We run a fleet of small legged inspection robots and repair them in our own workshop. We need a compact geared joint motor, with its driver built in, for the leg joints.

1. Quantity: 1,500 a year.
2. Room: at most 50 mm across and 40 mm long, leads apart. Mass: at most 150 g.
3. The fixed link lies against the output end and is held by six M2.5 screws on a 41 mm circle.
4. The moving link has a 14 mm centring spigot up to 3 mm long, six M2.5 screws on a 25 mm circle, and three 3 mm dowels on a 26 mm circle, standing out just under 2 mm.
5. Output torque: 0.71 N m all day in still air at 25 °C, and 1.95 N m in short peaks.
6. Speed: 2,240 degrees a second unloaded at 24 V. Rotation is endless, both ways.
7. The output carries 300 N sideways and 75 N inward at its face, with no outside support.
8. Play at the output: at most 15 arcminutes.
9. The joint must know its output angle at power-up, without moving.
10. Supply: 24 V nominal, 12 to 40 V in use, 38 W for long running. Our robots speak CAN or RS485.
11. The robots work indoors in dusty halls. Dust must stay out of the motor and gears, and grease must stay in.
12. Robots fall over. The connectors must not take the blow.
13. Our technicians must be able to change the driver electronics without opening the motor or the gears.

The maker is a small precision turning and gear-cutting shop. It has no machine for grinding gear teeth, and this volume won't carry casting or moulding tools.

## Design

**What the leg asks of the gears**

1. **Ratio 9:1.** At a gear efficiency of 0.83, the peak needs 1.95 / (9 × 0.83) = 0.26 N m from the motor. At 6:1 the same motor would need half as much torque again, and its copper loss would rise 2.25 times. At 9:1 the rotor turns at 3,360 rpm.

2. **Worst tooth load.** The ring gear holds 8/9 of the output torque: 1.73 N m / 16 mm = 108 N at its pitch circle. Three planets should carry 36 N each. Nothing floats to share the load, so I size each planet to carry all 108 N.

**A 9:1 gear around a shaft that still has metal in it**

3. **Stepped planets.** A plain planetary stage of 9:1 needs a ring eight times the sun. Even with a 44.8 mm ring, about the most that a 50 mm body admits, the sun has 14 undercut teeth on 5.6 mm and sees 77 N. With stepped planets the sun has 20 teeth on 8 mm and sees 54 N. The train is sun 20, wheels 40, pinions 20 and ring 80, at module 0.4: 1 + (40/20) × (80/20) = 9. The planets stand 12 mm from the centre.

4. **Steel gears, hard against tough.** One planet alone puts 108 / (3.3 × 0.4 × 0.36) = 230 MPa on its pinion's root. Its wheel's flank sees 475 × √(54 / (2.7 × 8) × 1.5) = 920 MPa, of 1,200 that it bears briefly. At rated torque it sees 560, of 750 that it bears for good. Sun and pinions are hardened after hobbing. Wheels and ring gear are cut from steel already tempered, so they can't distort afterwards, which matters with no tooth grinder.

5. **Each planet in two pieces.** A 20 mm hob cutting 0.9 mm deep needs about 4 mm of run-out. Only 1.7 mm lies between wheel and ring gear in an 8 mm planet. So the wheel is pressed on the pinion's own teeth, turned down. It has two teeth for each of the pinion's, so it is in time whichever way it goes on.

6. **Planet bearings.** Each planet runs in two 3 mm PTFE-lined bushes on a hardened 4 mm pin. The bushes lie under the two meshes. At rated torque, shared by three planets, the front one sees 13 N / (4 × 3 mm) = 1.1 MPa, at up to 0.31 m/s.

**One bearing for the leg's load**

7. **A single 30 × 37 × 4 thin bearing carries the output.** A second beside it would resist tilting far better, but makes the unit 40.1 mm long. The front ring clamps the outer ring. The inner ring is bonded to the flange, since a press fit would use up its play when warm. Even so, the flange's growth takes 14 µm of the bearing's 13 to 28 at 68 °C, and more under the sleeve, so the play to order must be worked out from the tested temperature. The carrier's pillars back that ring up from behind, over about 0.3 mm of its face.

8. **The fixed bolt circle sets the body.** A 45 mm barrel leaves 0.75 mm outside the M2.5 threads. The wheels sweep 40.8 mm, so the barrel is bored to 43.2 mm there, and the front threads end blind in the collar ahead of them.

**Torque from 5 mm of iron**

9. **Outer rotor.** In a 50 mm body with the same slots, an inner rotor has its air gap at about 34.6 mm and an outer one at 40 mm. With equal ampere-turns, torque goes with that diameter, so the outer rotor gives about 16% more. The price is that the winding's heat leaves through the rear plate's boss. In the 45 mm body the stator is 35 × 4.9 mm, with 24 slots against 22 poles and an air gap of 0.25 mm.

10. **Winding.** Each tooth takes 31 turns of 0.28 mm wire, 2.3 ohms between lines. Rated: 0.059 N m/A × 1.5 A × 9 × 0.9 = 0.72 N m. The loss is 1.5 × 1.5² × 1.15 = 3.9 W. The driver's limit is 4.6 A.

11. **Rotor support.** The hardened shaft carries the sun and runs in two sealed 5 × 13 × 4 bearings, one in the output flange and one in the rear plate. A wave washer loads both with about 15 N.

**Knowing the leg's angle at power-up**

12. **Two geared magnets.** A sensor at the output would need a second board and wires past the gears. Instead, a magnet on the rotor's tail and one on a small wheel geared 24:27 are both read by the driver board. The wheel makes eight turns while the rotor makes nine, which is one output turn. Neighbouring rotor turns differ by 40 degrees at the wheel, so its small magnet is enough.

**A board that technicians can reach**

13. **The 40 mm board lies on the rear plate inside six posts.** Its sockets end 0.6 mm below the posts' ends, so the posts take a fall. Power and bus sockets face out between posts. Three phase leads and two thermistor leads pass a sealed slot, make one loop of slack and end in one plug on the board's outer side. They loop through a notch in the board's edge, which would let dust in to the encoder gears, so a foam pad covers it, with a hole round each lead. The board's four screws sit in blind holes with 3 mm of thread, since holes right through would open the motor at each board change. Over the drill's point 4.6 - 3 - 0.8 - 0.5 = 0.3 mm of metal is left.

**Making 1,500 a year**

- Barrel, front ring and rear plate: turned and milled 6061, black anodised. The rear plate's spigot, stator boss and bearing seat are cut in one chucking, so they line up.
- Flange, carrier and rotor disc: turned and milled 7075.
- Gears: 42CrMo4; external teeth hobbed, internal ones broached, so internal teeth run right through.
- Sun shaft: stainless 420, turned, hobbed, hardened; seats ground.
- Rotor yoke: turned mild steel, nickel plated.
- Laminations: 21,000 a year, enough for a stamping die.
- Encoder gears: a hobbed bronze pinion on the shaft, and a hobbed acetal wheel on a turned brass arbor.
- Driver board: FR4, etched, with its parts soldered on.
- Sleeve: PA6 tube, turned, with milled slots.
- Bought: bearings, bushes, pins, keys, magnets, wire, washers, foam pads, screws, connectors and warning labels.

**Putting it together**

1. Stack, insulate and wind the stator. Press the rear bearing into the rear plate, then bond the stator on. Seal the leads.
2. Build the rotor, balance it and lower it over the stator. Fit the circlip and encoder pinion.
3. Fit wave washer, shaft bearing and planet pins to the flange, then bond on the output bearing. The pins go first because they would strain its seat.
4. Press the ring gear into the barrel from the front and add its keys. Add a picked shim, the flange, the front ring and six screws.
5. From behind, fit the greased planets and the carrier.
6. Slide the motor in until the sun meshes; bond the sleeve on the barrel and fit six radial screws through its slots.
7. Fit encoder wheel, magnets and board, then the plug and the foam pad. Calibrate, and pack the warning label with the unit.

To change a board, peel off the foam pad, unplug three connectors and take out four M2 screws. The new board needs a fresh pad and calibrating.

**Check against the brief**

- 1, quantity: the processes need no tooth grinding and no casting or moulding tools, but that the shop can make 1,500 isn't shown: hours and cost for each unit are to be worked out.
- 2, size: met, 49 mm of 50 over the sleeve and 36.1 mm of 40 long. Mass: to be weighed with the board's parts on. With 5.6 g for the sleeve, the drawn pieces add up to about 143 g, which leaves 7 g for the parts on the board.
- 3 and 4, link patterns: met, with six M2.5 on 41 mm for the fixed link; a recess 14 mm wide and 3 mm deep, six M2.5 on 25 mm and three 3 mm holes 2 mm deep on 26 mm for the moving one.
- 5, torque: 0.72 N m by calculation. For a loss of 3.9 W I estimate 86 °C in the winding and 68 °C on the case without its sleeve, but copper that warm loses about a quarter more. To be tested. The peak holds down to an efficiency of 0.83, but loses 1.5 × 4.6² × 1.15 = 37 W in the copper. That warms its 7 g by about 14 °C a second, so it must be short; how long it may last is to be worked out and tested.
- 6, speed: missed. 140 rpm/V × 24 / 9 = 373 rpm, or 2,240 degrees a second. There is no margin for friction, so each tooth needs fewer turns: each one less adds 3% speed and asks 3% more current, at the driver's limit too. How many is to be tested.
- 7, output load: side load, tilt and thrust add up to 300 + 4 × 1,110 / 33.5 + 75 = 508 N before gear forces, on a bearing rated 950 N; to be tested. A little over a centimetre of extra lever uses the rest up, and such a link needs a second support.
- 8, play: (2 × 0.023 + 0.025) / 36 + 0.018 / 12 = 0.0035 rad, or 12 arcminutes; to be tested on each unit.
- 9, angle at power-up: the tooth counts give each output position its own pair of angles; reading them is to be tested. The sensors don't see the gear's play.
- 10, supply: 0.71 × 39 / 0.9 + 3.9 = 35 W before iron and driver losses and the warm copper's extra watt; to be tested, as are the voltage range and buses.
- 11, dust: sealed bearings, close spigots and blind or threadlocked screw holes shut the motor and planetary gears; to be tested. They should also hold the grease in the unit, but no seal parts the gears from the motor, so the amount of grease must be set by a test of how far it creeps. The board itself lies open, and the foam pad over its notch keeps dust from the encoder gears; to be tested too.
- 12, falls: the sockets lie below the posts; to be tested by dropping.
- 13, board change: met for the motor and planetary gears, which stay assembled and shut, as the four board screws' holes are blind. The encoder gears lie open while the board is off, and must be kept clean; the buyer has yet to agree to that.

There is no brake, so the leg sinks when power is cut, and can trap a hand. A label that warns of this comes with each unit, to go on the leg, and the robot must be propped up before anyone reaches under it. Whether that is enough, or the leg needs a brake, is an open question to the buyer. The model still lacks this label, the electronic parts on the board and the winding's new number of turns, which hold up its release.

The case is too hot to hold after long running at rated torque. A slotted plastic sleeve 2 mm thick covers it, which makes it 45 + 2 × 2 = 49 mm across; how much warmer the motor then runs has to be tested. The posts stay bare, so they must cool before anyone changes a board; the label on the leg warns of this too.

design.py (build123d, millimetres) builds the pieces and their assembly, and ends with product, the parts list, where each made piece names the folder of its shop programs. Its other words: bodies: what moves as one, the first standing still; joins: how the copies of a body hold; joints: a tree, each at 0 in the pose drawn; flexible: thin and springy; couples: gears, screws, belts and cables; cables: drawn only; order: each copy with the way it comes from, and how far; show: about six seconds of the product at work; stands: false if it is held, hung or bolted down; mounted: what a wall, door or bench holds; part_of: the larger machine; in_place: wound, tied or threaded where it sits; yearly: how many are made in a year; spec: the ratings, loads, sizes and flows of such a product; drives: what moves each axis; tools: tool points with their payload. Part 1 of 2:

FILE: design.py
"""Robot joint: outer-rotor brushless motor, 9:1 stepped planetary gear, two encoders and driver board."""
import math

from build123d import *


# ---- Threads: (diameter, pitch)
M1_6, M2, M2_5 = (1.6, 0.35), (2, 0.4), (2.5, 0.45)
TAP_RUNOUT = 2  # pitches drilled beyond a blind thread
DRILL_POINT = 0.3  # height of a 118 degree point, in diameters
PRESS = 0.02  # interference of a press fit, added to the shaft
SEAT = 0.01  # interference where a thin ring or hub bears no more; retaining compound helps it
BOND = 0.02  # play of a seat that is only bonded
SLIP = 0.03  # play of a slip fit
JOURNAL_PLAY = 0.01  # g6: the rotor shaft slides into its bearings, so that the wave washer sets their load
EDGE, LEAD_IN = 0.2, 0.3  # broken edges; chamfers that guide a part in

# ---- Outside
BODY_D = 45
POST_H, POST_W, POST_BORE = 3.8, 4, 40.6
PLATE_T, BARREL_L, RING_T, FLANGE_PROUD = 3, 26.8, 2, 0.5
POSTS, POST_ANGLE = 6, 30  # a radial screw and a ring screw stand in line with each post
POST_ANGLES = [POST_ANGLE + k * 360 / POSTS for k in range(POSTS)]
RING_BORE, RING_BEVEL = 33.8, 0.5
RING_SCREWS, RING_SCREW_PCD, RING_SCREW_L = 6, 40, 6
MOUNTS, MOUNT_PCD = 6, 41  # the fixed link's face: six M2.5
COLLAR_THREAD_L = 5
M2_CLEAR, M2_5_CLEAR = 2.2, 2.7  # ISO 273 fine
M2_HEAD, M2_5_HEAD = (4, 1.2, 1.3), (5, 1.5, 1.5)  # DIN 7991: diameter, height, key
M2_SINK_D, M2_5_SINK_D = M2[0] + 2 * M2_HEAD[1], M2_5[0] + 2 * M2_5_HEAD[1]  # ISO 15065: plain cones that take the heads flush
RADIAL_SCREW_L, RADIAL_SCREW_AT, RADIAL_SCREW_PROUD = 4, 2.7, 0.2
FLANGE_D, RECESS_D, RECESS_DEPTH = 33, 14, 3
OUTPUT_HOLES, OUTPUT_PCD, OUTPUT_ANGLE, OUTPUT_THREAD_L = 6, 25, 30, 3.6  # the moving link's face: six M2.5
CARRIER_PCD, PILLAR_ANGLE, DOWEL_D, DOWEL_DEPTH = 26, 60, 3, 2  # three plain holes, with the carrier's screws behind them
HOUSING_ANGLE, CARRIER_ANGLE = 14, 12
SLEEVE_D, SLEEVE_BORE, SLEEVE_L = 49, BODY_D + 0.1, 31  # keeps hands off the hot case
SLEEVE_SLOTS, SLEEVE_SLOT_W, SLEEVE_SLOT_L = 18, 4.4, 27  # every third one stands over a radial screw

# ---- Bearings: (bore, outside, width)
OUTPUT_BEARING = (30, 37, 4)  # 6706-2RS C3, bonded on the flange, whose growth takes 14 of its 13 to 28 um of play at 68 C, and more once the sleeve keeps it warmer
ROTOR_BEARING = (5, 13, 4)  # 695-2RS
ENCODER_BEARING = (2, 5, 2.3)  # 682ZZ
INNER_LAND_D, OUTER_LAND_D, SEAL_CLEAR = 31.6, 35.4, 0.2  # shoulders that touch one ring of the 6706 only
RING_PILOT = 0.8  # the output bearing stands this far into the front ring and centres it
RING_NIP = 0.02  # the front ring clamps the output bearing on the barrel's shoulder
SHIM_D, SHIM_T = 36.9, 0.2  # behind that bearing; picked for each unit to give the nip
WAVE_OD, WAVE_ID, WAVE_T, WAVE_H = 12.6, 10, 0.2, 0.8  # 1.18 high when free; 15 N on both rotor bearings at this working height
WAVE_ROOM = 0.65  # the bearings' end play and width tolerance open it to the working height
CLIP_GROOVE_D, CLIP_GROOVE_W, CLIP_T = 4.8, 0.7, 0.6  # DIN 471 for a 5 mm shaft

# ---- Gears: 1 + (40 / 20) x (80 / 20) = 9
MODULE, PRESSURE_ANGLE = 0.4, 20
SUN_Z, WHEEL_Z, PINION_Z, RING_Z, PLANETS = 20, 40, 20, 80, 3
RATIO = 1 + WHEEL_Z / SUN_Z * RING_Z / PINION_Z
PLANET_R = MODULE * (SUN_Z + WHEEL_Z) / 2
SHIFT = 0.5  # of pinion and ring gear: it thickens the pinion's teeth and its rim over the bushes
# Off each tooth; the ring gear's allows for what its press fit closes. The output has 8 to 12 arcminutes of backlash
THINNING, SUN_THINNING, RING_THINNING = 0.01, 0.015, 0.022
# One planet alone bears the peak torque: 230 MPa at its pinion's root, 920 on its wheel's flank, which bears 1200 briefly
# At the rated torque that flank sees 560, of 750 that it bears for good
RING_GEAR_H, RING_GEAR_SEAT_D, RING_TIP_D = 3.3, 35.8, 31.7
TOOTH_LEAD_IN = 0.4  # turned on the pilot bore of what is broached
RING_GEAR_D = RING_GEAR_SEAT_D + 2 * PRESS  # still tight in the barrel at 100 C
GEAR_KEYS, GEAR_KEY_D, GEAR_KEY_L, GEAR_KEY_R, GEAR_KEY_ANGLE = 2, 2.5, 3, 18.7, 15
WHEEL_W, PLANET_L, PLANET_PLAY = 3, 8, 0.2
WHEEL_HOLES, WHEEL_HOLE_D, WHEEL_HOLE_PCD = 10, 1.8, 11.5
SPLINE_D, SPLINE_BORE = 8.4, 7.7  # the wheel sits on its pinion's own teeth, turned down
PIN_D, PIN_L = 4, 14
PIN_ROOM = 0.6  # under the pins' ends
BUSH_D, BUSH_L, BUSH_SUNK, BUSH_JOINT = 5.5, 3, 0.2, 0.15  # two in each pinion, with grease between them
BUSH_PLAY = 0.022  # over the m6 pin's nominal size, once the mandrel that presses them in has burnished them
THRUST_D, THRUST_T = 7, 0.2

# ---- Barrel and carrier inside
BARREL_BORE, LIP_BORE, LIP_T = 42.6, 34, 0.8
RELIEF_D, RELIEF_FROM, RELIEF_RAMP = 43.2, 4.6, 1  # lightens the wall beyond the rear plate's spigot
HOUSING_KEY_R, HOUSING_KEY_ANGLE = 21, 60  # lines the rear plate up with the radial screws
HUB_D, HUB_H, PINION_ROOM_D = 20, 3.5, 9.6  # the flange's rear hub
KEEPERS, KEEPER_R, KEEPER_ANGLE, KEEPER_L, KEEPER_THREAD_L = 2, 7.85, 30, 3, 3.6  # screws that keep the central bearing in against its spring
KEEPER_CLEAR = 0.35  # the shaft lifts the bearing off them
CARRIER_D, CARRIER_T, CARRIER_BORE = 33, 2, 17
PILLAR_D, PILLAR_BORE, WHEEL_ROOM_D = 31, 20.2, 17.6
CARRIER_SCREW_L = 14

# ---- Motor: 24 slots, 22 poles
SLOTS, POLES = 24, 22
STATOR_D, STATOR_BORE, STATOR_ROOT_D, STATOR_ANGLE = 35, 22, 24.6, 12.5
LAMINATIONS, LAMINATION_T = 14, 0.35
STACK_H = LAMINATIONS * LAMINATION_T
TOOTH_W, SHOE_AT, SHOE_TIP_AT, SHOE_W = 1.6, 16.7, 16.95, 3.5
KEY_D, KEY_L, KEY_GROOVE_D = 1.5, 4, 1.6  # of the stator and of the housing
INSULATION_T, INSULATION_BORE, INSULATION_D = 0.15, 24, 34.8  # bore, seat and pole faces stay bare
COIL_FROM, COIL_TO, COIL_INNER_W, COIL_OUTER_W, COIL_END, COIL_CORNER = 12.5, 16.5, 3.2, 4.2, 1.2, 0.7
AIR_GAP, MAGNET_D, MAGNET_L, MAGNET_ARC = 0.25, 38, 5, 13.5
MAGNET_GLUE, GLUE_LINE = 0.1, 0.03  # thickness behind the magnets, kept by glass beads in the epoxy; under the stator
YOKE_D, YOKE_BORE, YOKE_L = 40.2, MAGNET_D + 2 * MAGNET_GLUE, 7.2
DISC_T, DISC_HUB_D, DISC_HUB_H, DISC_RIM_T = 1.2, 10, 3.4, 0.8
SKIRT_D, SKIRT_BORE, FINGER_W, FINGER_H = YOKE_BORE + 2 * PRESS, 35.8, 0.8, 1
DRIVE_D, DRIVE_AF = 6.5, 5.8  # the disc's seat, with two flats
SPOKES, SPOKE_W, WINDOW_FROM, WINDOW_TO, WINDOW_CORNER = 6, 2.4, 6.5, 17.2, 1.7
ROTOR_CLEAR = 0.4  # between the rotor and what lies before and behind it
SUN_W, TAIL_D, TAIL_L, REAR_JOURNAL_L, FRONT_JOURNAL_L = 3.8, 3, 3, 5.4, 3.8
SHAFT_HOLE_D, SHAFT_HOLE_L = 2.5, 13

# ---- Rear plate inside, heights from the posts' ends
POCKET_D, POCKET_TOP, WEB_TOP, PAD_D, PAD_TOP, SPIGOT_TOP = 37.6, 7.4, 8.4, 27.2, 10, 11
STATOR_SEAT_D, STATOR_SEAT, Z_REAR_BEARING, PLATE_BORE = 23.6, 11.6, 12, 11
SPIGOT_D, BOSS_D = BARREL_BORE - 2 * SLIP, STATOR_BORE - 2 * GLUE_LINE
BOSS_SLOTS, BOSS_SLOT_R, BOSS_SLOT_W, BOSS_SLOT_ARC, BOSS_SLOT_FLOOR = 3, 8.75, 2.5, 90, 10.4
HOLLOW_R, HOLLOW_W, HOLLOW_FROM, HOLLOW_TO, HOLLOW_TOP = 9.2, 5, 45, 215, 9  # lightens the foot of the boss
BOARD_SCREWS, BOARD_SCREW_R, BOARD_SCREW_ANGLE, BOARD_SCREW_L, BOARD_THREAD_L = 4, 17, 45, 4, 3
BOARD_BOSS_D, POCKET_CORNER = 4.6, 1.7
BULK_AT, BULK_ROOM, BULK_CORNER, BULK_TOP = (-0.5, -8.8), (6.8, 7.8), 2, 9.4  # room for the board's bulk capacitor, 5 x 6 and 5 high
LEAD_Y, LEAD_SLOT_L, LEAD_SLOT_W, SEAL_BEAD = 16.1, 15.4, 2.6, 0.5  # the slot lets the motor plug through
LOOP_Y, LOOP_ROOM, LOOP_CORNER = 15.6, (17.2, 7.2), 2.6  # room for the leads' service loop

# ---- Encoders: the wheel turns 8 times while the rotor turns 9 times
ENCODER_PINION_Z, ENCODER_WHEEL_Z, ENCODER_W, ENCODER_THINNING = 24, 27, 1.6, 0.04
ENCODER_R = MODULE * (ENCODER_PINION_Z + ENCODER_WHEEL_Z) / 2
ENCODER_HUB_D, ENCODER_WHEEL_W, ENCODER_CLEAR, ENCODER_RELIEF_D = 6, 1.3, 0.3, 3.8
ARBOR_HEAD_D, ARBOR_HEAD_H, ARBOR_SEAT_D, ARBOR_GRIP, ARBOR_COLLAR_D, ARBOR_COLLAR_H = 4.4, 0.3, 3.5, 0.06, 2.7, 0.2
# The wheel only tells the rotor's turns apart, so its magnet is small: 0.6 mT at the rotor's sensor against that one's own 87 mT
# is 0.4 degrees, which a calibration over nine turns takes out
ENCODER_MAGNET, WHEEL_MAGNET = (4, 1.5), (2, 1)  # diameter, thickness
ENCODER_POCKET_D, WHEEL_POCKET_D = 4.1, 2.05

# ---- Driver board, sockets and leads
BOARD_D, BOARD_T, BOARD_NOTCH_W, BOARD_NOTCH_Y, BOARD_NOTCH_CORNER = 40, 1.2, 15, 12.6, 1
SOCKET_H, SOCKET_WALL, SOCKET_CHEEK, SOCKET_BACK = 2, 0.25, 1.5, 2
# Molex Pico-Lock sockets: (ways, pitch, width, depth), and (x, y, way it faces) of the mouth on the board
POWER_SOCKET, POWER_SOCKET_AT = (2, 2, 8, 7.7), (18.4, 0, 0)
BUS_SOCKET, BUS_SOCKET_AT = (4, 1.5, 9.8, 6.2), (-18.2, 0, 180)
MOTOR_SOCKET, MOTOR_SOCKET_AT = (6, 2, 16, 7.7), (0, 10.6, 90)
CONTACT_W, CONTACT_T, CONTACT_L, CONTACT_GRIP, PLUG_OUT = 0.6, 0.3, 2.5, 0.06, 1
LEAD_D = 0.8  # 26 AWG in PTFE, the thinnest that the plug's contacts crimp
PHASE_LEADS, SENSOR_LEADS = (-5, -3, -1), (3, 5)  # x at the plug
LOOP_R, LOOP_PITCH, LEAD_SLANT = 3 * LEAD_D, -1, 30  # one turn of slack: 26 mm of each lead lie free between seal and plug
LOOP_TURNS = 1.25 + LEAD_SLANT / 360
THERMISTOR = (2.6, 1.4, 0.9)
PAD_W, PAD_FROM, PAD_FOOT, PAD_TO = 18, 11.8, 18.6, 20.1  # foam over the board's notch; its foot stands on the rear plate
PAD_OUT, PAD_COVER = 0.4, 0.6  # its outer face, from the posts' ends; its thickness over the leads

# ---- Heights along the axis, from the posts' ends
Z_BARREL = POST_H + PLATE_T
Z_RING = Z_BARREL + BARREL_L
Z_FACE = Z_RING + RING_T + FLANGE_PROUD
Z_FLANGE = Z_RING + RING_PILOT - OUTPUT_BEARING[2]  # back of the flange and of its bearing
Z_SHIM = Z_FLANGE - SHIM_T
Z_FRONT_BEARING = Z_FLANGE - HUB_H + KEEPER_CLEAR
Z_PLANET = Z_FLANGE - THRUST_T - PLANET_PLAY / 2 - PLANET_L
Z_RING_GEAR = Z_PLANET + PLANET_L - RING_GEAR_H
Z_CARRIER = Z_PLANET - PLANET_PLAY / 2 - THRUST_T - CARRIER_T
Z_DISC = Z_CARRIER - ROTOR_CLEAR - DISC_T
Z_YOKE = Z_DISC + DISC_T - DISC_RIM_T - YOKE_L
Z_MAGNET = STATOR_SEAT + (STACK_H - MAGNET_L) / 2
Z_SHAFT = Z_REAR_BEARING + ROTOR_BEARING[2] - REAR_JOURNAL_L - TAIL_L
Z_ENCODER = POCKET_TOP - ENCODER_CLEAR - ENCODER_W
Z_ENCODER_BEARING = Z_ENCODER + ENCODER_WHEEL_W + ARBOR_COLLAR_H
Z_RADIAL = Z_BARREL + RADIAL_SCREW_AT
Z_BOARD = POST_H - BOARD_T  # its outer face
Z_COIL = STATOR_SEAT - COIL_END
Z_PLUG = Z_BOARD - SOCKET_H / 2

# ---- Sizes that follow, each from its own piece's origin
COLLAR_AT, GEAR_SEAT_AT, SHIM_SEAT_AT = Z_RING_GEAR - LIP_T - Z_BARREL, Z_RING_GEAR - Z_BARREL, Z_SHIM - Z_BARREL
FLANGE_T, PIN_DEPTH = Z_FACE - Z_FLANGE, Z_CARRIER + PIN_L - Z_FLANGE
WAVE_SEAT = Z_FRONT_BEARING + ROTOR_BEARING[2] + WAVE_ROOM - Z_FLANGE
CARRIER_H = Z_FLANGE - Z_CARRIER
BOSS_TOP = STATOR_SEAT + STACK_H
SHAFT_DRIVE_AT = TAIL_L + REAR_JOURNAL_L
SHAFT_CLIP_AT = Z_REAR_BEARING - Z_SHAFT - CLIP_GROOVE_W
SUN_AT, SHAFT_NOSE_AT = Z_DISC + DISC_HUB_H - Z_SHAFT, Z_FRONT_BEARING - Z_SHAFT
SHAFT_L = SHAFT_NOSE_AT + FRONT_JOURNAL_L
ENCODER_PINION_L = Z_SHAFT + TAIL_L - Z_ENCODER
ARBOR_STUB_AT = Z_ENCODER_BEARING - Z_ENCODER
ARBOR_L = ARBOR_STUB_AT + ENCODER_BEARING[2]
ENCODER_SEAT_DEPTH = Z_ENCODER_BEARING + ENCODER_BEARING[2] - POCKET_TOP
SKIRT_H = Z_DISC - Z_MAGNET - MAGNET_L
RADIAL_SINK_D = M2_SINK_D - 2 * RADIAL_SCREW_PROUD


def tip_d(teeth, shift=0):
    return MODULE * (teeth + 2 + 2 * shift)


def polar(radius, angle):
    return radius * math.cos(math.radians(angle)), radius * math.sin(math.radians(angle))


def half_section(*corners):
    """The half section of a round piece; a corner is (diameter, z) or (diameter, z, chamfer)."""
    with BuildSketch() as section:
        with BuildLine():
            Polyline([(d / 2, z) for d, z, *_ in corners], close=True)
        make_face()
        for d, z, *size in corners:
            if size:
                chamfer(section.vertices().sort_by_distance((d / 2, z, 0))[0], size[0])
    return Plane.XZ * section.sketch


def blind_thread(thread, depth):
    """A tapped hole down from z = 0, with the drilled run-out and point under it."""
    d, pitch = thread
    core, drilled = d - pitch, depth + TAP_RUNOUT * pitch
    with BuildPart() as hole:
        revolve(half_section((0, 0), (d, 0), (d, -depth), (core, -depth), (core, -drilled), (0, -drilled - DRILL_POINT * core)), Axis.Z)
    return hole.part


def tooth_flank(teeth, inner_d, outer_d, thinning, shift, points=5):
    """Radius and half angle of a tooth along its involute, from inside to outside."""
    alpha = math.radians(PRESSURE_ANGLE)
    base = MODULE * teeth / 2 * math.cos(alpha)
    at_base = (math.pi / 2 + 2 * shift * math.tan(alpha) - thinning / MODULE) / teeth + math.tan(alpha) - alpha
    first, last = (math.sqrt(max((d / 2 / base) ** 2 - 1, 0.01)) for d in (inner_d, outer_d))
    rolls = [first + (last - first) * k / (points - 1) for k in range(points)]
    return [(base * math.hypot(1, roll), math.degrees(at_base - roll + math.atan(roll))) for roll in rolls]


def toothed(teeth, thinning=THINNING, shift=0, root_d=None, outer_d=None):
    """A spur gear's outline with a tooth on +x; with the diameters given, the room inside a ring gear."""
    root_d, pitch = root_d or MODULE * (teeth - 2.5 + 2 * shift), 360 / teeth
    flank = tooth_flank(teeth, root_d, outer_d or tip_d(teeth, shift), thinning, shift)
    (foot_r, foot), (tip_r, tip) = flank[0], flank[-1]
    with BuildSketch() as gear:
        with BuildLine():
            for angle in (k * pitch for k in range(teeth)):
                for side in (-1, 1):
                    Spline([polar(r, angle + side * half) for r, half in flank])
                    if foot_r > root_d / 2 + 0.001:
                        Line(polar(root_d / 2, angle + side * foot), polar(foot_r, angle + side * foot))
                CenterArc((0, 0), tip_r, angle - tip, 2 * tip)
                CenterArc((0, 0), root_d / 2, angle + foot, pitch - 2 * foot)
        make_face()
    return gear.sketch


def tooth_spaces(teeth, thinning=THINNING, shift=0):
    """What the hob takes from a turned blank."""
    with BuildSketch() as spaces:
        Circle(tip_d(teeth, shift))
        add(toothed(teeth, thinning, shift, outer_d=tip_d(teeth, shift) + EDGE / 2), mode=Mode.SUBTRACT)
    return spaces.sketch


def drive_seat():
    """The round seat with two flats, which face +y and -y."""
    with BuildSketch() as seat:
        Circle(DRIVE_D / 2)
        Rectangle(2 * DRIVE_D, DRIVE_AF, mode=Mode.INTERSECT)
    return seat.sketch


def radial_planes(z, angles=POST_ANGLES):
    """A plane on the barrel's outside diameter at each angle, by default at each radial screw, looking outward."""
    return [Plane((*polar(BODY_D / 2, angle), z), x_dir=(0, 0, 1), z_dir=(*polar(1, angle), 0)) for angle in angles]


def lead_line(x, z):
    """Where the lead from x at the plug passes the height z, on its straight way from the loop through the seal."""
    out, up = polar(LOOP_R, LEAD_SLANT)
    return x + LOOP_PITCH * LOOP_TURNS, LOOP_Y + out - (z - Z_PLUG - LOOP_R - up) * math.tan(math.radians(LEAD_SLANT)), z


# ---- Housing


def make_barrel():
    seat_d = OUTPUT_BEARING[1]
    with BuildPart() as barrel:
        revolve(half_section((BARREL_BORE, 0, LEAD_IN), (BODY_D, 0, EDGE), (BODY_D, BARREL_L, EDGE), (seat_d, BARREL_L, LEAD_IN), (seat_d, SHIM_SEAT_AT),
                             (RING_GEAR_SEAT_D, SHIM_SEAT_AT), (RING_GEAR_SEAT_D, GEAR_SEAT_AT), (LIP_BORE, GEAR_SEAT_AT), (LIP_BORE, COLLAR_AT),
                             (RELIEF_D, COLLAR_AT), (RELIEF_D, RELIEF_FROM + RELIEF_RAMP), (BARREL_BORE, RELIEF_FROM)), Axis.Z)
        with Locations((0, 0, BARREL_L)):
            with PolarLocations(RING_SCREW_PCD / 2, RING_SCREWS, POST_ANGLE):
                add(blind_thread(M2, COLLAR_THREAD_L), mode=Mode.SUBTRACT)
            with PolarLocations(MOUNT_PCD / 2, MOUNTS):
                add(blind_thread(M2_5, COLLAR_THREAD_L), mode=Mode.SUBTRACT)
        with BuildSketch(Plane.XY.offset(GEAR_SEAT_AT)):  # grooves for the ring gear's keys
            with PolarLocations(GEAR_KEY_R, GEAR_KEYS, GEAR_KEY_ANGLE):
                Circle((GEAR_KEY_D + SLIP) / 2)
        extrude(amount=BARREL_L, mode=Mode.SUBTRACT)
        with BuildSketch():  # groove for the rear plate's key
            with Locations(polar(HOUSING_KEY_R, HOUSING_KEY_ANGLE)):
                Circle(KEY_GROOVE_D / 2)
        extrude(amount=KEY_L + LEAD_IN, mode=Mode.SUBTRACT)
        with Locations(*radial_planes(RADIAL_SCREW_AT)):
            CounterSinkHole(M2_CLEAR / 2, RADIAL_SINK_D / 2, RADIAL_SCREW_L, 90)
    return barrel.part


def make_front_ring():
    pilot_d, land, relief = OUTPUT_BEARING[1] + SLIP, RING_PILOT - RING_NIP, RING_PILOT + SEAL_CLEAR
    with BuildPart() as ring:
        revolve(half_section((pilot_d, 0, LEAD_IN), (BODY_D, 0, EDGE), (BODY_D, RING_T, EDGE), (RING_BORE, RING_T, RING_BEVEL), (RING_BORE, relief),
                             (OUTER_LAND_D, relief), (OUTER_LAND_D, land), (pilot_d, land)), Axis.Z)
        with Locations((0, 0, RING_T)):
            with PolarLocations(RING_SCREW_PCD / 2, RING_SCREWS, POST_ANGLE):
                CounterSinkHole(M2_CLEAR / 2, M2_SINK_D / 2, counter_sink_angle=90)
            with PolarLocations(MOUNT_PCD / 2, MOUNTS):
                Hole(M2_5_CLEAR / 2)
    return ring.part


def pocket_outline():
    """The room for the encoders and the board's inner parts, less the four screw bosses."""
    with BuildSketch() as pocket:
        Circle(POCKET_D / 2)
        with PolarLocations(BOARD_SCREW_R, BOARD_SCREWS, BOARD_SCREW_ANGLE):
            Circle(BOARD_BOSS_D / 2, mode=Mode.SUBTRACT)
        fillet([v for v in pocket.vertices() if abs(v.Y) > 1 and math.hypot(v.X, v.Y) > POCKET_D / 2 - 0.01], POCKET_CORNER)
    return pocket.sketch


def bulk_room():
    with BuildSketch() as room:
        with Locations(BULK_AT):
            RectangleRounded(*BULK_ROOM, BULK_CORNER)
    return room.sketch


def loop_room():
    with BuildSketch() as room:
        with Locations((0, LOOP_Y)):
            RectangleRounded(*LOOP_ROOM, LOOP_CORNER)
    return room.sketch


def boss_hollow():
    with BuildSketch() as hollow:
        SlotArc(Edge.make_circle(HOLLOW_R, start_angle=HOLLOW_FROM, end_angle=HOLLOW_TO), HOLLOW_W)
    return hollow.sketch


def make_rear_plate():
    seat_d = ROTOR_BEARING[1] - SEAT
    with BuildPart() as plate:
        revolve(half_section((PLATE_BORE, POST_H), (BODY_D, POST_H), (BODY_D, Z_BARREL, EDGE), (SPIGOT_D, Z_BARREL), (SPIGOT_D, SPIGOT_TOP, LEAD_IN),
                             (POCKET_D, SPIGOT_TOP), (POCKET_D, WEB_TOP), (PAD_D, WEB_TOP), (PAD_D, PAD_TOP), (STATOR_SEAT_D, PAD_TOP),
                             (STATOR_SEAT_D, STATOR_SEAT), (BOSS_D, STATOR_SEAT), (BOSS_D, BOSS_TOP, LEAD_IN), (seat_d, BOSS_TOP, LEAD_IN),
                             (seat_d, Z_REAR_BEARING), (PLATE_BORE, Z_REAR_BEARING)), Axis.Z)
        with BuildSketch():  # posts that guard the board
            for angle in POST_ANGLES:
                Rectangle(BODY_D, POST_W, rotation=angle, align=(Align.MIN, Align.CENTER))
            Circle(BODY_D / 2, mode=Mode.INTERSECT)
            Circle(POST_BORE / 2, mode=Mode.SUBTRACT)
        extrude(amount=POST_H)
        extrude(pocket_outline(), POCKET_TOP, mode=Mode.SUBTRACT)
        extrude(bulk_room(), BULK_TOP, mode=Mode.SUBTRACT)
        extrude(loop_room(), POCKET_TOP, mode=Mode.SUBTRACT)
        extrude(boss_hollow(), HOLLOW_TOP, dir=(0, 0, 1), mode=Mode.SUBTRACT)
        with PolarLocations(BOARD_SCREW_R, BOARD_SCREWS, BOARD_SCREW_ANGLE):  # blind, so that the motor stays shut
            with Locations(Pos(0, 0, POST_H) * Rot(180, 0, 0)):
                add(blind_thread(M2, BOARD_THREAD_L), mode=Mode.SUBTRACT)
        with Locations(Pos(ENCODER_R, 0, POCKET_TOP) * Rot(180, 0, 0)):  # seat of the encoder wheel's bearing
            CounterBoreHole(ENCODER_RELIEF_D / 2, (ENCODER_BEARING[1] + BOND) / 2, ENCODER_SEAT_DEPTH, ENCODER_SEAT_DEPTH + SEAL_CLEAR)
        chamfer(plate.edges(Select.LAST).filter_by(GeomType.CIRCLE).sort_by(Axis.Z)[0], LEAD_IN)
        with BuildSketch(Plane.XY.offset(POCKET_TOP)):  # way for the motor's leads
            with Locations((0, LEAD_Y)):
                SlotOverall(LEAD_SLOT_L, LEAD_SLOT_W)
        extrude(amount=WEB_TOP - POCKET_TOP, mode=Mode.SUBTRACT)
        with BuildSketch(Plane.XY.offset(BOSS_SLOT_FLOOR)):  # lightening slots, a rib behind the stator's key
            for k in range(BOSS_SLOTS):
                middle = STATOR_ANGLE + (k + 0.5) * 360 / BOSS_SLOTS
                SlotArc(Edge.make_circle(BOSS_SLOT_R, start_angle=middle - BOSS_SLOT_ARC / 2, end_angle=middle + BOSS_SLOT_ARC / 2), BOSS_SLOT_W)
        extrude(amount=BOSS_TOP, mode=Mode.SUBTRACT)
        with Locations((*polar(STATOR_BORE / 2, STATOR_ANGLE), BOSS_TOP)):  # groove for the stator's key
            Hole(KEY_GROOVE_D / 2, KEY_L)
        with Locations((*polar(HOUSING_KEY_R, HOUSING_KEY_ANGLE), SPIGOT_TOP)):  # groove for the housing's key
            Hole(KEY_GROOVE_D / 2, SPIGOT_TOP - Z_BARREL)
        with Locations(*radial_planes(Z_RADIAL)):
            Hole(M2[0] / 2, RADIAL_SCREW_L)
    return plate.part


def make_sleeve():  # its slots let the case's heat out, and are too narrow for a fingertip to reach the metal
    with BuildPart() as sleeve:
        revolve(half_section((SLEEVE_BORE, 0, EDGE), (SLEEVE_D, 0, LEAD_IN), (SLEEVE_D, SLEEVE_L, LEAD_IN), (SLEEVE_BORE, SLEEVE_L, EDGE)), Axis.Z)
        for plane in radial_planes(SLEEVE_L / 2, [POST_ANGLE + k * 360 / SLEEVE_SLOTS for k in range(SLEEVE_SLOTS)]):
            with BuildSketch(plane):
                SlotOverall(SLEEVE_SLOT_L, SLEEVE_SLOT_W)
            extrude(amount=SLEEVE_D - BODY_D, both=True, mode=Mode.SUBTRACT)
    return sleeve.part


# ---- Output and gears


def make_output_flange():
    seat_d, width = OUTPUT_BEARING[0] - BOND, OUTPUT_BEARING[2]
    bore_d, floor = ROTOR_BEARING[1] + SEAT, FLANGE_T - RECESS_DEPTH
    with BuildPart() as flange:
        revolve(half_section((0, WAVE_SEAT), (bore_d, WAVE_SEAT), (bore_d, -HUB_H, EDGE), (HUB_D, -HUB_H, LEAD_IN), (HUB_D, 0), (seat_d, 0, LEAD_IN),
                             (seat_d, width), (INNER_LAND_D, width), (INNER_LAND_D, width + SEAL_CLEAR), (FLANGE_D, width + SEAL_CLEAR),
                             (FLANGE_D, FLANGE_T, LEAD_IN), (RECESS_D, FLANGE_T, EDGE / 2), (RECESS_D, floor), (0, floor)), Axis.Z)
        with Locations((0, 0, FLANGE_T)):
            with PolarLocations(OUTPUT_PCD / 2, OUTPUT_HOLES, OUTPUT_ANGLE):
                add(blind_thread(M2_5, OUTPUT_THREAD_L), mode=Mode.SUBTRACT)
                CounterSinkHole(M2_5[0] / 2, (M2_5[0] + EDGE) / 2, 1, 90)
            with PolarLocations(CARRIER_PCD / 2, PLANETS, PILLAR_ANGLE):
                CounterSinkHole(DOWEL_D / 2, (DOWEL_D + EDGE) / 2, DOWEL_DEPTH, 90)
                Hole(M2_5[0] / 2)
        with BuildSketch():  # room for the planet pinions
            with PolarLocations(PLANET_R, PLANETS):
                Circle(PINION_ROOM_D / 2)
        extrude(amount=-HUB_H, mode=Mode.SUBTRACT)
        with Locations(Rot(180, 0, 0)):
            with PolarLocations(PLANET_R, PLANETS):  # reamed for the planet pins
                CounterSinkHole((PIN_D - SEAT) / 2, PIN_D / 2 + EDGE, PIN_DEPTH + PIN_ROOM / 2, 90)
                Hole((PIN_D - EDGE) / 2, PIN_DEPTH + 2 * PIN_ROOM)
        with PolarLocations(KEEPER_R, KEEPERS, KEEPER_ANGLE):
            with Locations(Pos(0, 0, -HUB_H) * Rot(180, 0, 0)):
                add(blind_thread(M1_6, KEEPER_THREAD_L), mode=Mode.SUBTRACT)
    return flange.part


def make_rear_carrier():  # the pillars also stand behind the output bearing's inner ring
    with BuildPart() as carrier:
        revolve(half_section((CARRIER_BORE, 0), (CARRIER_D, 0, EDGE), (CARRIER_D, CARRIER_T), (PILLAR_D, CARRIER_T), (PILLAR_D, CARRIER_H),
                             (PILLAR_BORE, CARRIER_H, LEAD_IN), (PILLAR_BORE, CARRIER_T), (CARRIER_BORE, CARRIER_T)), Axis.Z)
        with BuildSketch(Plane.XY.offset(CARRIER_T)):
            with PolarLocations(PLANET_R, PLANETS):
                Circle(WHEEL_ROOM_D / 2)
        extrude(amount=CARRIER_H, mode=Mode.SUBTRACT)
        with Locations((0, 0, CARRIER_T)):
            with PolarLocations(PLANET_R, PLANETS):
                CounterSinkHole((PIN_D + PRESS) / 2, PIN_D / 2 + EDGE, counter_sink_angle=90)
        with PolarLocations(CARRIER_PCD / 2, PLANETS, PILLAR_ANGLE):
            with Locations(Rot(180, 0, 0)):
                CounterSinkHole(M2_5_CLEAR / 2, M2_5_SINK_D / 2, counter_sink_angle=90)
    return carrier.part


def ring_gear_teeth():
    """The room inside the ring gear."""
    return toothed(RING_Z, -RING_THINNING, SHIFT, RING_TIP_D, MODULE * (RING_Z + 2.5 + 2 * SHIFT))


def make_ring_gear():
    pilot_d = RING_TIP_D - EDGE
    with BuildPart() as ring:
        revolve(half_section((pilot_d, 0, TOOTH_LEAD_IN), (RING_GEAR_D, 0, LEAD_IN), (RING_GEAR_D, RING_GEAR_H), (pilot_d, RING_GEAR_H)), Axis.Z)
        extrude(ring_gear_teeth(), RING_GEAR_H, mode=Mode.SUBTRACT)
        with PolarLocations(GEAR_KEY_R, GEAR_KEYS, GEAR_KEY_ANGLE):
            Hole((GEAR_KEY_D + SLIP) / 2)
    return ring.part


def wheel_spline():
    """The planet wheel's bore: its pinion's teeth, tight on flanks and tips."""
    return toothed(PINION_Z, THINNING + SEAT, SHIFT, SPLINE_BORE, SPLINE_D)


def make_planet_wheel():  # two teeth to each of the pinion's, so it is in time whichever way it goes on
    pilot_d, blank_d = SPLINE_BORE - EDGE, tip_d(WHEEL_Z)
    with BuildPart() as wheel:
        revolve(half_section((pilot_d, 0, TOOTH_LEAD_IN), (blank_d, 0, LEAD_IN), (blank_d, WHEEL_W, LEAD_IN), (pilot_d, WHEEL_W, TOOTH_LEAD_IN)), Axis.Z)
        extrude(wheel_spline(), WHEEL_W, mode=Mode.SUBTRACT)
        extrude(tooth_spaces(WHEEL_Z), WHEEL_W, mode=Mode.SUBTRACT)
        with PolarLocations(WHEEL_HOLE_PCD / 2, WHEEL_HOLES):
            Hole(WHEEL_HOLE_D / 2)
    return wheel.part


def make_planet_pinion():
    bore_d, seat_d, blank_d = BUSH_D - SEAT, SPLINE_D + PRESS, tip_d(PINION_Z, SHIFT)
    with BuildPart() as pinion:
        revolve(half_section((bore_d, 0, LEAD_IN), (seat_d, 0, LEAD_IN), (seat_d, WHEEL_W), (blank_d, WHEEL_W), (blank_d, PLANET_L, LEAD_IN),
                             (bore_d, PLANET_L, LEAD_IN)), Axis.Z)
        extrude(tooth_spaces(PINION_Z, THINNING, SHIFT), PLANET_L, mode=Mode.SUBTRACT)
    return pinion.part


# ---- Motor


def make_sun_shaft():
    tail_d, journal_d, seat_d, blank_d = TAIL_D + SEAT, ROTOR_BEARING[0] - JOURNAL_PLAY, DRIVE_D + PRESS, tip_d(SUN_Z)
    hole_end = SHAFT_L - SHAFT_HOLE_L
    with BuildPart() as shaft:
        revolve(half_section((0, 0), (tail_d, 0, LEAD_IN), (tail_d, TAIL_L), (journal_d, TAIL_L, EDGE), (journal_d, SHAFT_CLIP_AT), (CLIP_GROOVE_D, SHAFT_CLIP_AT),
                             (CLIP_GROOVE_D, SHAFT_CLIP_AT + CLIP_GROOVE_W), (journal_d, SHAFT_CLIP_AT + CLIP_GROOVE_W), (journal_d, SHAFT_DRIVE_AT),
                             (seat_d, SHAFT_DRIVE_AT, EDGE), (seat_d, SUN_AT), (blank_d, SUN_AT), (blank_d, SUN_AT + SUN_W, LEAD_IN), (seat_d, SUN_AT + SUN_W),
                             (seat_d, SHAFT_NOSE_AT), (journal_d, SHAFT_NOSE_AT), (journal_d, SHAFT_L, LEAD_IN),
                             (SHAFT_HOLE_D, SHAFT_L), (SHAFT_HOLE_D, hole_end), (0, hole_end - DRILL_POINT * SHAFT_HOLE_D)), Axis.Z)
        with BuildSketch(Plane.XY.offset(SHAFT_DRIVE_AT)):  # flats for the rotor disc
            Rectangle(2 * DRIVE_D, 2 * DRIVE_D)
            Rectangle(2 * DRIVE_D, DRIVE_AF, mode=Mode.SUBTRACT)
        extrude(amount=SUN_AT - SHAFT_DRIVE_AT, mode=Mode.SUBTRACT)
        extrude(Plane.XY.offset(SUN_AT) * tooth_spaces(SUN_Z, SUN_THINNING), SUN_W, mode=Mode.SUBTRACT)
    return shaft.part


def rotor_window():
    """One window of the rotor disc, between the spoke on +x and the next."""
    with BuildSketch() as window:
        with BuildLine():
            rim = CenterArc((0, 0), WINDOW_TO, 0, 360 / SPOKES)
            Polyline(rim @ 1, (0, 0), rim @ 0)
        make_face()
        Circle(WINDOW_FROM, mode=Mode.SUBTRACT)
        for angle in (0, 360 / SPOKES):
            Rectangle(YOKE_D, SPOKE_W, rotation=angle, mode=Mode.SUBTRACT)
        fillet(window.vertices(), WINDOW_CORNER)
    return window.sketch


def make_rotor_disc():  # the yoke is pressed over the skirt up to the rim; the magnets stand on the skirt, between its fingers
    pilot_d, shoulder, tips = DRIVE_AF - EDGE / 2, DISC_T - DISC_RIM_T, -SKIRT_H - FINGER_H
    with BuildPart() as disc:
        revolve(half_section((pilot_d, 0), (SKIRT_BORE, 0), (SKIRT_BORE, tips), (SKIRT_D, tips, LEAD_IN), (SKIRT_D, shoulder), (YOKE_D, shoulder), (YOKE_D, DISC_T),
                             (DISC_HUB_D, DISC_T), (DISC_HUB_D, DISC_HUB_H, LEAD_IN), (pilot_d, DISC_HUB_H)), Axis.Z)
        with Locations((0, 0, DISC_HUB_H)):
            CounterSinkHole(pilot_d / 2, DRIVE_D / 2 + LEAD_IN, counter_sink_angle=90)
        extrude(drive_seat(), DISC_HUB_H, mode=Mode.SUBTRACT)
        with BuildSketch():
            with PolarLocations(0, SPOKES):
                add(rotor_window())
        extrude(amount=DISC_T, mode=Mode.SUBTRACT)
        with BuildSketch(Plane.XY.offset(tips)):
            Circle(YOKE_D / 2)
            with PolarLocations(MAGNET_D / 2, POLES):
                Rectangle(MAGNET_L, FINGER_W, mode=Mode.SUBTRACT)
        extrude(amount=FINGER_H, mode=Mode.SUBTRACT)
    return disc.part


def make_rotor_yoke():
    with BuildPart() as yoke:
        revolve(half_section((YOKE_BORE, 0, LEAD_IN), (YOKE_D, 0, EDGE), (YOKE_D, YOKE_L, EDGE), (YOKE_BORE, YOKE_L, LEAD_IN)), Axis.Z)
    return yoke.part


def stator_tooth(coat=0):
    """The corners of one tooth on +x, which runs on past the rim."""
    side = [(STATOR_BORE / 2, TOOTH_W / 2 + coat), (SHOE_AT - coat, TOOTH_W / 2 + coat), (SHOE_TIP_AT - coat, SHOE_W / 2 + coat), (STATOR_D / 2 + 1, SHOE_W / 2 + coat)]
    return [(x, -y) for x, y in side] + side[::-1]


def stator_outline(bore, outside, coat=0):
    with BuildSketch() as outline:
        Circle(STATOR_ROOT_D / 2 + coat)
        with PolarLocations(0, SLOTS):
            Polygon(*stator_tooth(coat), align=None)
        Circle(outside / 2, mode=Mode.INTERSECT)
        Circle(bore / 2, mode=Mode.SUBTRACT)
    return outline.sketch


def make_stator_lamination():
    with BuildPart() as lamination:
        extrude(stator_outline(STATOR_BORE, STATOR_D), LAMINATION_T)
        with Locations((STATOR_BORE / 2, 0)):
            Hole(KEY_GROOVE_D / 2)
    return lamination.part


def make_slot_insulation():  # epoxy, fused on the slots and both ends of the bonded stack before it is wound
    with BuildPart() as insulation:
        extrude(Plane.XY.offset(-INSULATION_T) * stator_outline(INSULATION_BORE, INSULATION_D, INSULATION_T), STACK_H + 2 * INSULATION_T)
        extrude(stator_outline(STATOR_BORE, STATOR_D), STACK_H, mode=Mode.SUBTRACT)
    return insulation.part


def make_coil():  # the room of three layers of 12, 12 and 7 turns, on the insulated tooth along x
    with BuildPart() as coil:
        for x, width in ((0, COIL_INNER_W), (COIL_TO - COIL_FROM, COIL_OUTER_W)):
            with BuildSketch(Plane.YZ.offset(x)):
                RectangleRounded(width, STACK_H + 2 * COIL_END, COIL_CORNER)
        loft(ruled=True)
        Box(STATOR_D, TOOTH_W + 2 * INSULATION_T, STACK_H + 2 * INSULATION_T, mode=Mode.SUBTRACT)
    return coil.part


def make_rotor_magnet():  # its origin lies on the motor's axis
    inner_d = STATOR_D + 2 * AIR_GAP
    with BuildPart() as magnet:
        revolve(half_section((inner_d, 0), (MAGNET_D, 0), (MAGNET_D, MAGNET_L), (inner_d, MAGNET_L)), Axis.Z, MAGNET_ARC)
    return magnet.part


def make_thermistor():
    with BuildPart() as bead:
        Box(*THERMISTOR, align=(Align.CENTER, Align.CENTER, Align.MAX))
        fillet(bead.edges().filter_by(Axis.Z), THERMISTOR[1] / 3)
    return bead.part


def make_lead_seal():  # sealant that closes the slot and takes the pull off the winding
    with BuildPart() as seal:
        with BuildSketch():
            SlotOverall(LEAD_SLOT_L + 2 * SEAL_BEAD, LEAD_SLOT_W + 2 * SEAL_BEAD)
        extrude(amount=-SEAL_BEAD)
        fillet(seal.edges().group_by(Axis.Z)[0], SEAL_BEAD - EDGE / 2)
        with BuildSketch():
            SlotOverall(LEAD_SLOT_L, LEAD_SLOT_W)
        extrude(amount=WEB_TOP - POCKET_TOP)
        with Locations(*[Pos(lead_line(x, POCKET_TOP)) * Pos(0, -LEAD_Y, -POCKET_TOP) * Rot(LEAD_SLANT, 0, 0) for x in PHASE_LEADS + SENSOR_LEADS]):
            Hole(LEAD_D / 2)
    return seal.part


# ---- Encoders and driver


def make_encoder_pinion():
    with BuildPart() as pinion:
        extrude(toothed(ENCODER_PINION_Z, ENCODER_THINNING), ENCODER_W)
        Cylinder(ENCODER_HUB_D / 2, ENCODER_PINION_L, align=(Align.CENTER, Align.CENTER, Align.MIN))
        Hole(ENCODER_POCKET_D / 2, ENCODER_MAGNET[1])
        with Locations((0, 0, ENCODER_PINION_L)):
            CounterSinkHole(TAIL_D / 2, TAIL_D / 2 + LEAD_IN, counter_sink_angle=90)
    return pinion.part


def make_encoder_wheel():  # acetal, which runs dry on the bronze pinion and sheds nothing that conducts
    with BuildPart() as wheel:
        extrude(toothed(ENCODER_WHEEL_Z, ENCODER_THINNING), ENCODER_WHEEL_W)
        Hole(ARBOR_SEAT_D / 2)
    return wheel.part


def arbor_profile():
    """From the stub's end to the head."""
    stub_d, seat_d = ENCODER_BEARING[0] + SEAT / 2, ARBOR_SEAT_D + ARBOR_GRIP
    return [(stub_d, ARBOR_L, LEAD_IN), (stub_d, ARBOR_STUB_AT), (ARBOR_COLLAR_D, ARBOR_STUB_AT), (ARBOR_COLLAR_D, ENCODER_WHEEL_W), (seat_d, ENCODER_WHEEL_W, EDGE),
            (seat_d, 0), (ARBOR_HEAD_D, 0)]


def make_encoder_arbor():  # the wheel is caught between its head and the bearing
    with BuildPart() as arbor:
        revolve(half_section((0, ARBOR_L), *arbor_profile(), (ARBOR_HEAD_D, -ARBOR_HEAD_H), (0, -ARBOR_HEAD_H)), Axis.Z)
        with Locations((0, 0, -ARBOR_HEAD_H)):
            Hole(WHEEL_POCKET_D / 2, WHEEL_MAGNET[1])
    return arbor.part


def disc_magnet(d, thickness):
    with BuildPart() as magnet:
        Cylinder(d / 2, thickness, align=(Align.CENTER, Align.CENTER, Align.MIN))
        chamfer(magnet.edges().filter_by(GeomType.CIRCLE), EDGE / 2)
    return magnet.part


def make_encoder_magnet():
    return disc_magnet(*ENCODER_MAGNET)


def make_wheel_magnet():
    return disc_magnet(*WHEEL_MAGNET)


def make_driver_board():  # it is fitted face down: its top is the unit's outside
    with BuildPart() as board:
        with BuildSketch():
            Circle(BOARD_D / 2)
            with Locations((0, -BOARD_NOTCH_Y)):
                RectangleRounded(BOARD_NOTCH_W, BOARD_D, BOARD_NOTCH_CORNER, align=(Align.CENTER, Align.MAX), mode=Mode.SUBTRACT)
            with PolarLocations(BOARD_SCREW_R, BOARD_SCREWS, BOARD_SCREW_ANGLE):
                Circle(M2_CLEAR / 2, mode=Mode.SUBTRACT)
        extrude(amount=BOARD_T)
    return board.part


def socket(ways, pitch, width, depth):
    """A low socket on z = 0, its mouth at the origin looking along +x."""
    # solder tails and the windows for the plug's latches are left off
    room = depth - SOCKET_BACK
    with BuildPart() as part:
        Box(depth, width, SOCKET_H, align=(Align.MAX, Align.CENTER, Align.MIN))
        with Locations((0, 0, SOCKET_H / 2)):
            Box(room, width - 2 * SOCKET_CHEEK, SOCKET_H - 2 * SOCKET_WALL, align=(Align.MAX, Align.CENTER, Align.CENTER), mode=Mode.SUBTRACT)
        with Locations((-room, 0, SOCKET_H / 2)):
            with GridLocations(0, pitch, 1, ways):
                Box(CONTACT_L, CONTACT_W, CONTACT_T, align=(Align.MIN, Align.CENTER, Align.CENTER))
        with Locations((0, width / 4, SOCKET_H)):  # key slot
            Box(room / 2, CONTACT_W, 2 * SOCKET_WALL, align=(Align.MAX, Align.CENTER, Align.CENTER), mode=Mode.SUBTRACT)
    return part.part


def make_power_socket():
    return socket(*POWER_SOCKET)


def make_bus_socket():
    return socket(*BUS_SOCKET)


def make_motor_socket():
    return socket(*MOTOR_SOCKET)


def make_motor_plug():
    ways, pitch, width, depth = MOTOR_SOCKET
    room = depth - SOCKET_BACK
    with BuildPart() as plug:
        with Locations((-room, 0, SOCKET_H / 2)):
            Box(room + PLUG_OUT, width - 2 * SOCKET_CHEEK, SOCKET_H - 2 * SOCKET_WALL, align=(Align.MIN, Align.CENTER, Align.CENTER))
            with GridLocations(0, pitch, 1, ways):
                Box(CONTACT_L, CONTACT_W, CONTACT_T - CONTACT_GRIP, align=(Align.MIN, Align.CENTER, Align.CENTER), mode=Mode.SUBTRACT)
        with Locations((0, width / 4, SOCKET_H)):  # key
            Box(room / 2, CONTACT_W - EDGE, SOCKET_WALL, align=(Align.MAX, Align.CENTER, Align.MAX))
    return plug.part


def make_notch_pad():  # soft foam, drawn as it lies on the board; a slit from each lead's hole lets it on and off
    corner = (Align.CENTER, Align.MIN, Align.MIN)
    with BuildPart() as pad:
        with Locations((0, PAD_FROM, PAD_OUT)):
            Box(PAD_W, PAD_TO - PAD_FROM, Z_BOARD - PAD_OUT, align=corner)
        with Locations((0, PAD_FOOT, PAD_OUT)):
            Box(PAD_W, PAD_TO - PAD_FOOT, POST_H - PAD_OUT, align=corner)
        with Locations((0, BOARD_NOTCH_Y, PAD_OUT + PAD_COVER)):  # room for the leads' loop
            Box(BOARD_NOTCH_W, PAD_FOOT - BOARD_NOTCH_Y, POST_H, align=corner, mode=Mode.SUBTRACT)
        with Locations(*[Pos(x, BOARD_NOTCH_Y, Z_PLUG) * Rot(90, 0, 0) for x in PHASE_LEADS + SENSOR_LEADS]):
            Cylinder(LEAD_D / 2, 4 * LEAD_D, mode=Mode.SUBTRACT)
    return pad.part


# ---- Standard parts


def bearing_ring(size, outer):
    """One ring of a ball bearing on z = 0; the outer one carries the seals or shields, set back from its faces."""
    # balls and cage are left off
    bore, outside, width = size
    land, corner = (outside - bore) * 0.27, min(EDGE, width / 15)
    with BuildPart() as ring:
        if outer:
            lip, seal = outside - land, bore + land + EDGE
            revolve(half_section((lip, 0), (outside, 0, corner), (outside, width, corner), (lip, width), (lip, width - corner), (seal, width - corner),
                                 (seal, corner), (lip, corner)), Axis.Z)
        else:
            revolve(half_section((bore, 0, corner), (bore + land, 0), (bore + land, width), (bore, width, corner)), Axis.Z)
    return ring.part


def make_output_bearing_outer():
    return bearing_ring(OUTPUT_BEARING, True)


def make_output_bearing_inner():
    return bearing_ring(OUTPUT_BEARING, False)


def make_rotor_bearing_outer():
    return bearing_ring(ROTOR_BEARING, True)


def make_rotor_bearing_inner():
    return bearing_ring(ROTOR_BEARING, False)


def make_encoder_bearing_outer():
    return bearing_ring(ENCODER_BEARING, True)


def make_encoder_bearing_inner():
    return bearing_ring(ENCODER_BEARING, False)


def countersunk_screw(thread, length, head):
    (d, pitch), (head_d, head_h, key) = thread, head
    with BuildPart() as screw:
        revolve(half_section((0, 0), (head_d, 0), (head_d, (head_d - d) / 2 - head_h), (d, -head_h), (d, -length, pitch / 2), (0, -length)), Axis.Z)
        with BuildSketch():
            RegularPolygon(key / 2, 6, major_radius=False)
        extrude(amount=-0.4 * d, mode=Mode.SUBTRACT)
    return screw.part


def make_ring_screw():
    return countersunk_screw(M2, RING_SCREW_L, M2_HEAD)


def make_radial_screw():
    return countersunk_screw(M2, RADIAL_SCREW_L, M2_HEAD)


def make_carrier_screw():
    return countersunk_screw(M2_5, CARRIER_SCREW_L, M2_5_HEAD)


def pan_screw(thread, length):
    d, pitch = thread
    with BuildPart() as screw:
        revolve(half_section((0, 0.8 * d), (2 * d, 0.8 * d), (2 * d, 0), (d, 0), (d, -length, pitch / 2), (0, -length)), Axis.Z)
        fillet(screw.edges().sort_by(Axis.Z)[-1], 0.45 * d)
        with BuildSketch(Plane.XY.offset(0.8 * d)):  # cross recess
            Rectangle(d, d / 4)
            Rectangle(d / 4, d)
        extrude(amount=-d / 2, mode=Mode.SUBTRACT)
    return screw.part


def make_keeper_screw():
    return pan_screw(M1_6, KEEPER_L)


def make_board_screw():
    return pan_screw(M2, BOARD_SCREW_L)

def dowel(d, length):
    with BuildPart() as pin:
        Cylinder(d / 2, length, align=(Align.CENTER, Align.CENTER, Align.MIN))
        chamfer(pin.edges().filter_by(GeomType.CIRCLE), d / 10)
    return pin.part


def make_planet_pin():
    return dowel(PIN_D, PIN_L)


def make_gear_key():
    return dowel(GEAR_KEY_D, GEAR_KEY_L)


def make_stator_key():
    return dowel(KEY_D, KEY_L)


def make_housing_key():
    return dowel(KEY_D, KEY_L)


def make_planet_bush():
    bore_d = PIN_D + BUSH_PLAY
    with BuildPart() as bush:
        revolve(half_section((bore_d, 0, EDGE / 2), (BUSH_D, 0, LEAD_IN), (BUSH_D, BUSH_L, LEAD_IN), (bore_d, BUSH_L, EDGE / 2)), Axis.Z)
        Box(BUSH_JOINT, BUSH_D, BUSH_L, align=(Align.CENTER, Align.MAX, Align.MIN), mode=Mode.SUBTRACT)
    return bush.part


def make_bearing_shim():
    with BuildPart() as shim:
        Cylinder(SHIM_D / 2, SHIM_T, align=(Align.CENTER, Align.CENTER, Align.MIN))
        Hole(OUTER_LAND_D / 2)
    return shim.part


def make_thrust_washer():
    with BuildPart() as washer:
        Cylinder(THRUST_D / 2, THRUST_T, align=(Align.CENTER, Align.CENTER, Align.MIN))
        Hole((PIN_D + 2 * SLIP) / 2)
    return washer.part


def make_wave_washer():  # three waves, at the working height: it presses on the flange and the front bearing's outer ring
    rise, turns = (WAVE_H - WAVE_T) / 2, [10 * k for k in range(36)]
    rims = [Edge.make_spline([(*polar(d / 2, a), rise + rise * math.cos(math.radians(3 * a))) for a in turns], periodic=True) for d in (WAVE_ID, WAVE_OD)]
    with BuildPart() as washer:
        extrude(Face.make_surface_from_curves(*rims), amount=WAVE_T, dir=(0, 0, 1))
    return washer.part


def make_circlip():
    inner, back, lug_h, lug_w, gap, eye = CLIP_GROOVE_D / 2, 1.1, 2.5, 1.7, 0.8, 1
    across = (gap + lug_w) / 2
    with BuildPart() as clip:
        with BuildSketch():
            with Locations((0, 0.2 * back)):
                Circle(inner + 0.8 * back)
            with Locations((-across, -0.6 * inner), (across, -0.6 * inner)):
                Rectangle(lug_w, inner + lug_h, align=(Align.CENTER, Align.MAX))
            Circle(inner + lug_h, mode=Mode.INTERSECT)
            Circle(inner, mode=Mode.SUBTRACT)
            Rectangle(gap, inner + 2 * lug_h, align=(Align.CENTER, Align.MAX), mode=Mode.SUBTRACT)
            down = math.sqrt((inner + lug_h - eye) ** 2 - across**2)
            with Locations((-across, -down), (across, -down)):
                Circle(eye / 2, mode=Mode.SUBTRACT)
        extrude(amount=CLIP_T)
    return clip.part


HOUSING = Pos(0, 0, SLEEVE_D / 2) * Rot(90, 0, 0) * Rot(0, 0, HOUSING_ANGLE)
OUTPUT = HOUSING * Rot(0, 0, CARRIER_ANGLE)
ROTOR = HOUSING * Rot(0, 0, RATIO * CARRIER_ANGLE + 180 / SUN_Z)
STATOR = HOUSING * Rot(0, 0, STATOR_ANGLE)
FLIP = Rot(180, 0, 0)


def circle_of(frame, radius, count, z, start=0):
    return [frame * Rot(0, 0, start + k * 360 / count) * Pos(radius, 0, z) for k in range(count)]


def on_board(x, y, facing):
    return HOUSING * Pos(x, y, Z_BOARD) * Rot(0, 0, facing) * FLIP


# each planet has rolled along the ring gear to its place
PLANET_PLACES = [place * Rot(0, 0, -RING_Z / PINION_Z * (CARRIER_ANGLE + k * 360 / PLANETS)) for k, place in enumerate(circle_of(OUTPUT, PLANET_R, PLANETS, Z_PLANET))]
THERMISTOR_AT = lead_line(sum(SENSOR_LEADS) / 2, Z_COIL - THERMISTOR[2])[:2]  # across two coils of different phases

if __name__ == "__main__":
    ring_screw, radial_screw, carrier_screw = make_ring_screw(), make_radial_screw(), make_carrier_screw()
    keeper_screw, board_screw = make_keeper_screw(), make_board_screw()
    planet_wheel, planet_pinion, planet_pin, thrust_washer = make_planet_wheel(), make_planet_pinion(), make_planet_pin(), make_thrust_washer()
    lamination, coil, rotor_magnet = make_stator_lamination(), make_coil(), make_rotor_magnet()
    gear_key, planet_bush = make_gear_key(), make_planet_bush()
    bearing_outer, bearing_inner = make_rotor_bearing_outer(), make_rotor_bearing_inner()
    assembly = Compound(children=[
        HOUSING * Pos(0, 0, Z_BARREL) * make_barrel(),  # Barrel-1
        HOUSING * Pos(0, 0, Z_RING) * make_front_ring(),  # Front ring-1
        *[place * ring_screw for place in circle_of(HOUSING, RING_SCREW_PCD / 2, RING_SCREWS, Z_RING + RING_T, POST_ANGLE)],  # Ring screw
        HOUSING * make_rear_plate(),  # Rear plate-1
        HOUSING * Pos(*polar(HOUSING_KEY_R, HOUSING_KEY_ANGLE), Z_BARREL) * make_housing_key(),  # Housing key-1
        *[HOUSING * plane.location * Pos(0, 0, RADIAL_SCREW_PROUD) * radial_screw for plane in radial_planes(Z_RADIAL)],  # Radial screw
        HOUSING * Pos(0, 0, Z_RING_GEAR) * make_ring_gear(),  # Ring gear-1
        *[place * gear_key for place in circle_of(HOUSING, GEAR_KEY_R, GEAR_KEYS, Z_RING_GEAR, GEAR_KEY_ANGLE)],  # Gear key
        HOUSING * Pos(0, 0, Z_SHIM) * make_bearing_shim(),  # Bearing shim-1
        HOUSING * Pos(0, 0, Z_FLANGE) * make_output_bearing_outer(),  # Output bearing outer-1
        OUTPUT * Pos(0, 0, Z_FLANGE) * make_output_bearing_inner(),  # Output bearing inner-1
        OUTPUT * Pos(0, 0, Z_FLANGE) * make_output_flange(),  # Output flange-1
        OUTPUT * Pos(0, 0, Z_CARRIER) * make_rear_carrier(),  # Rear carrier-1
        *[place * FLIP * carrier_screw for place in circle_of(OUTPUT, CARRIER_PCD / 2, PLANETS, Z_CARRIER, PILLAR_ANGLE)],  # Carrier screw
        *[place * planet_pin for place in circle_of(OUTPUT, PLANET_R, PLANETS, Z_CARRIER)],  # Planet pin
        *[place * thrust_washer for z in (Z_FLANGE - THRUST_T, Z_CARRIER + CARRIER_T) for place in circle_of(OUTPUT, PLANET_R, PLANETS, z)],  # Thrust washer
        *[place * planet_pinion for place in PLANET_PLACES],  # Planet pinion
        *[place * planet_wheel for place in PLANET_PLACES],  # Planet wheel
        *[place * Pos(0, 0, z) * planet_bush for z in (BUSH_SUNK, PLANET_L - BUSH_SUNK - BUSH_L) for place in PLANET_PLACES],  # Planet bush
        OUTPUT * Pos(0, 0, Z_FRONT_BEARING) * bearing_outer,  # Rotor bearing outer-1
        ROTOR * Pos(0, 0, Z_FRONT_BEARING) * bearing_inner,  # Rotor bearing inner-1
        *[place * FLIP * keeper_screw for place in circle_of(OUTPUT, KEEPER_R, KEEPERS, Z_FLANGE - HUB_H, KEEPER_ANGLE)],  # Keeper screw
        ROTOR * Pos(0, 0, Z_SHAFT) * make_sun_shaft(),  # Sun shaft-1
        ROTOR * Pos(0, 0, Z_DISC) * make_rotor_disc(),  # Rotor disc-1
        ROTOR * Pos(0, 0, Z_YOKE) * make_rotor_yoke(),  # Rotor yoke-1
        *[place * rotor_magnet for place in circle_of(ROTOR, 0, POLES, Z_MAGNET, (360 / POLES - MAGNET_ARC) / 2)],  # Rotor magnet
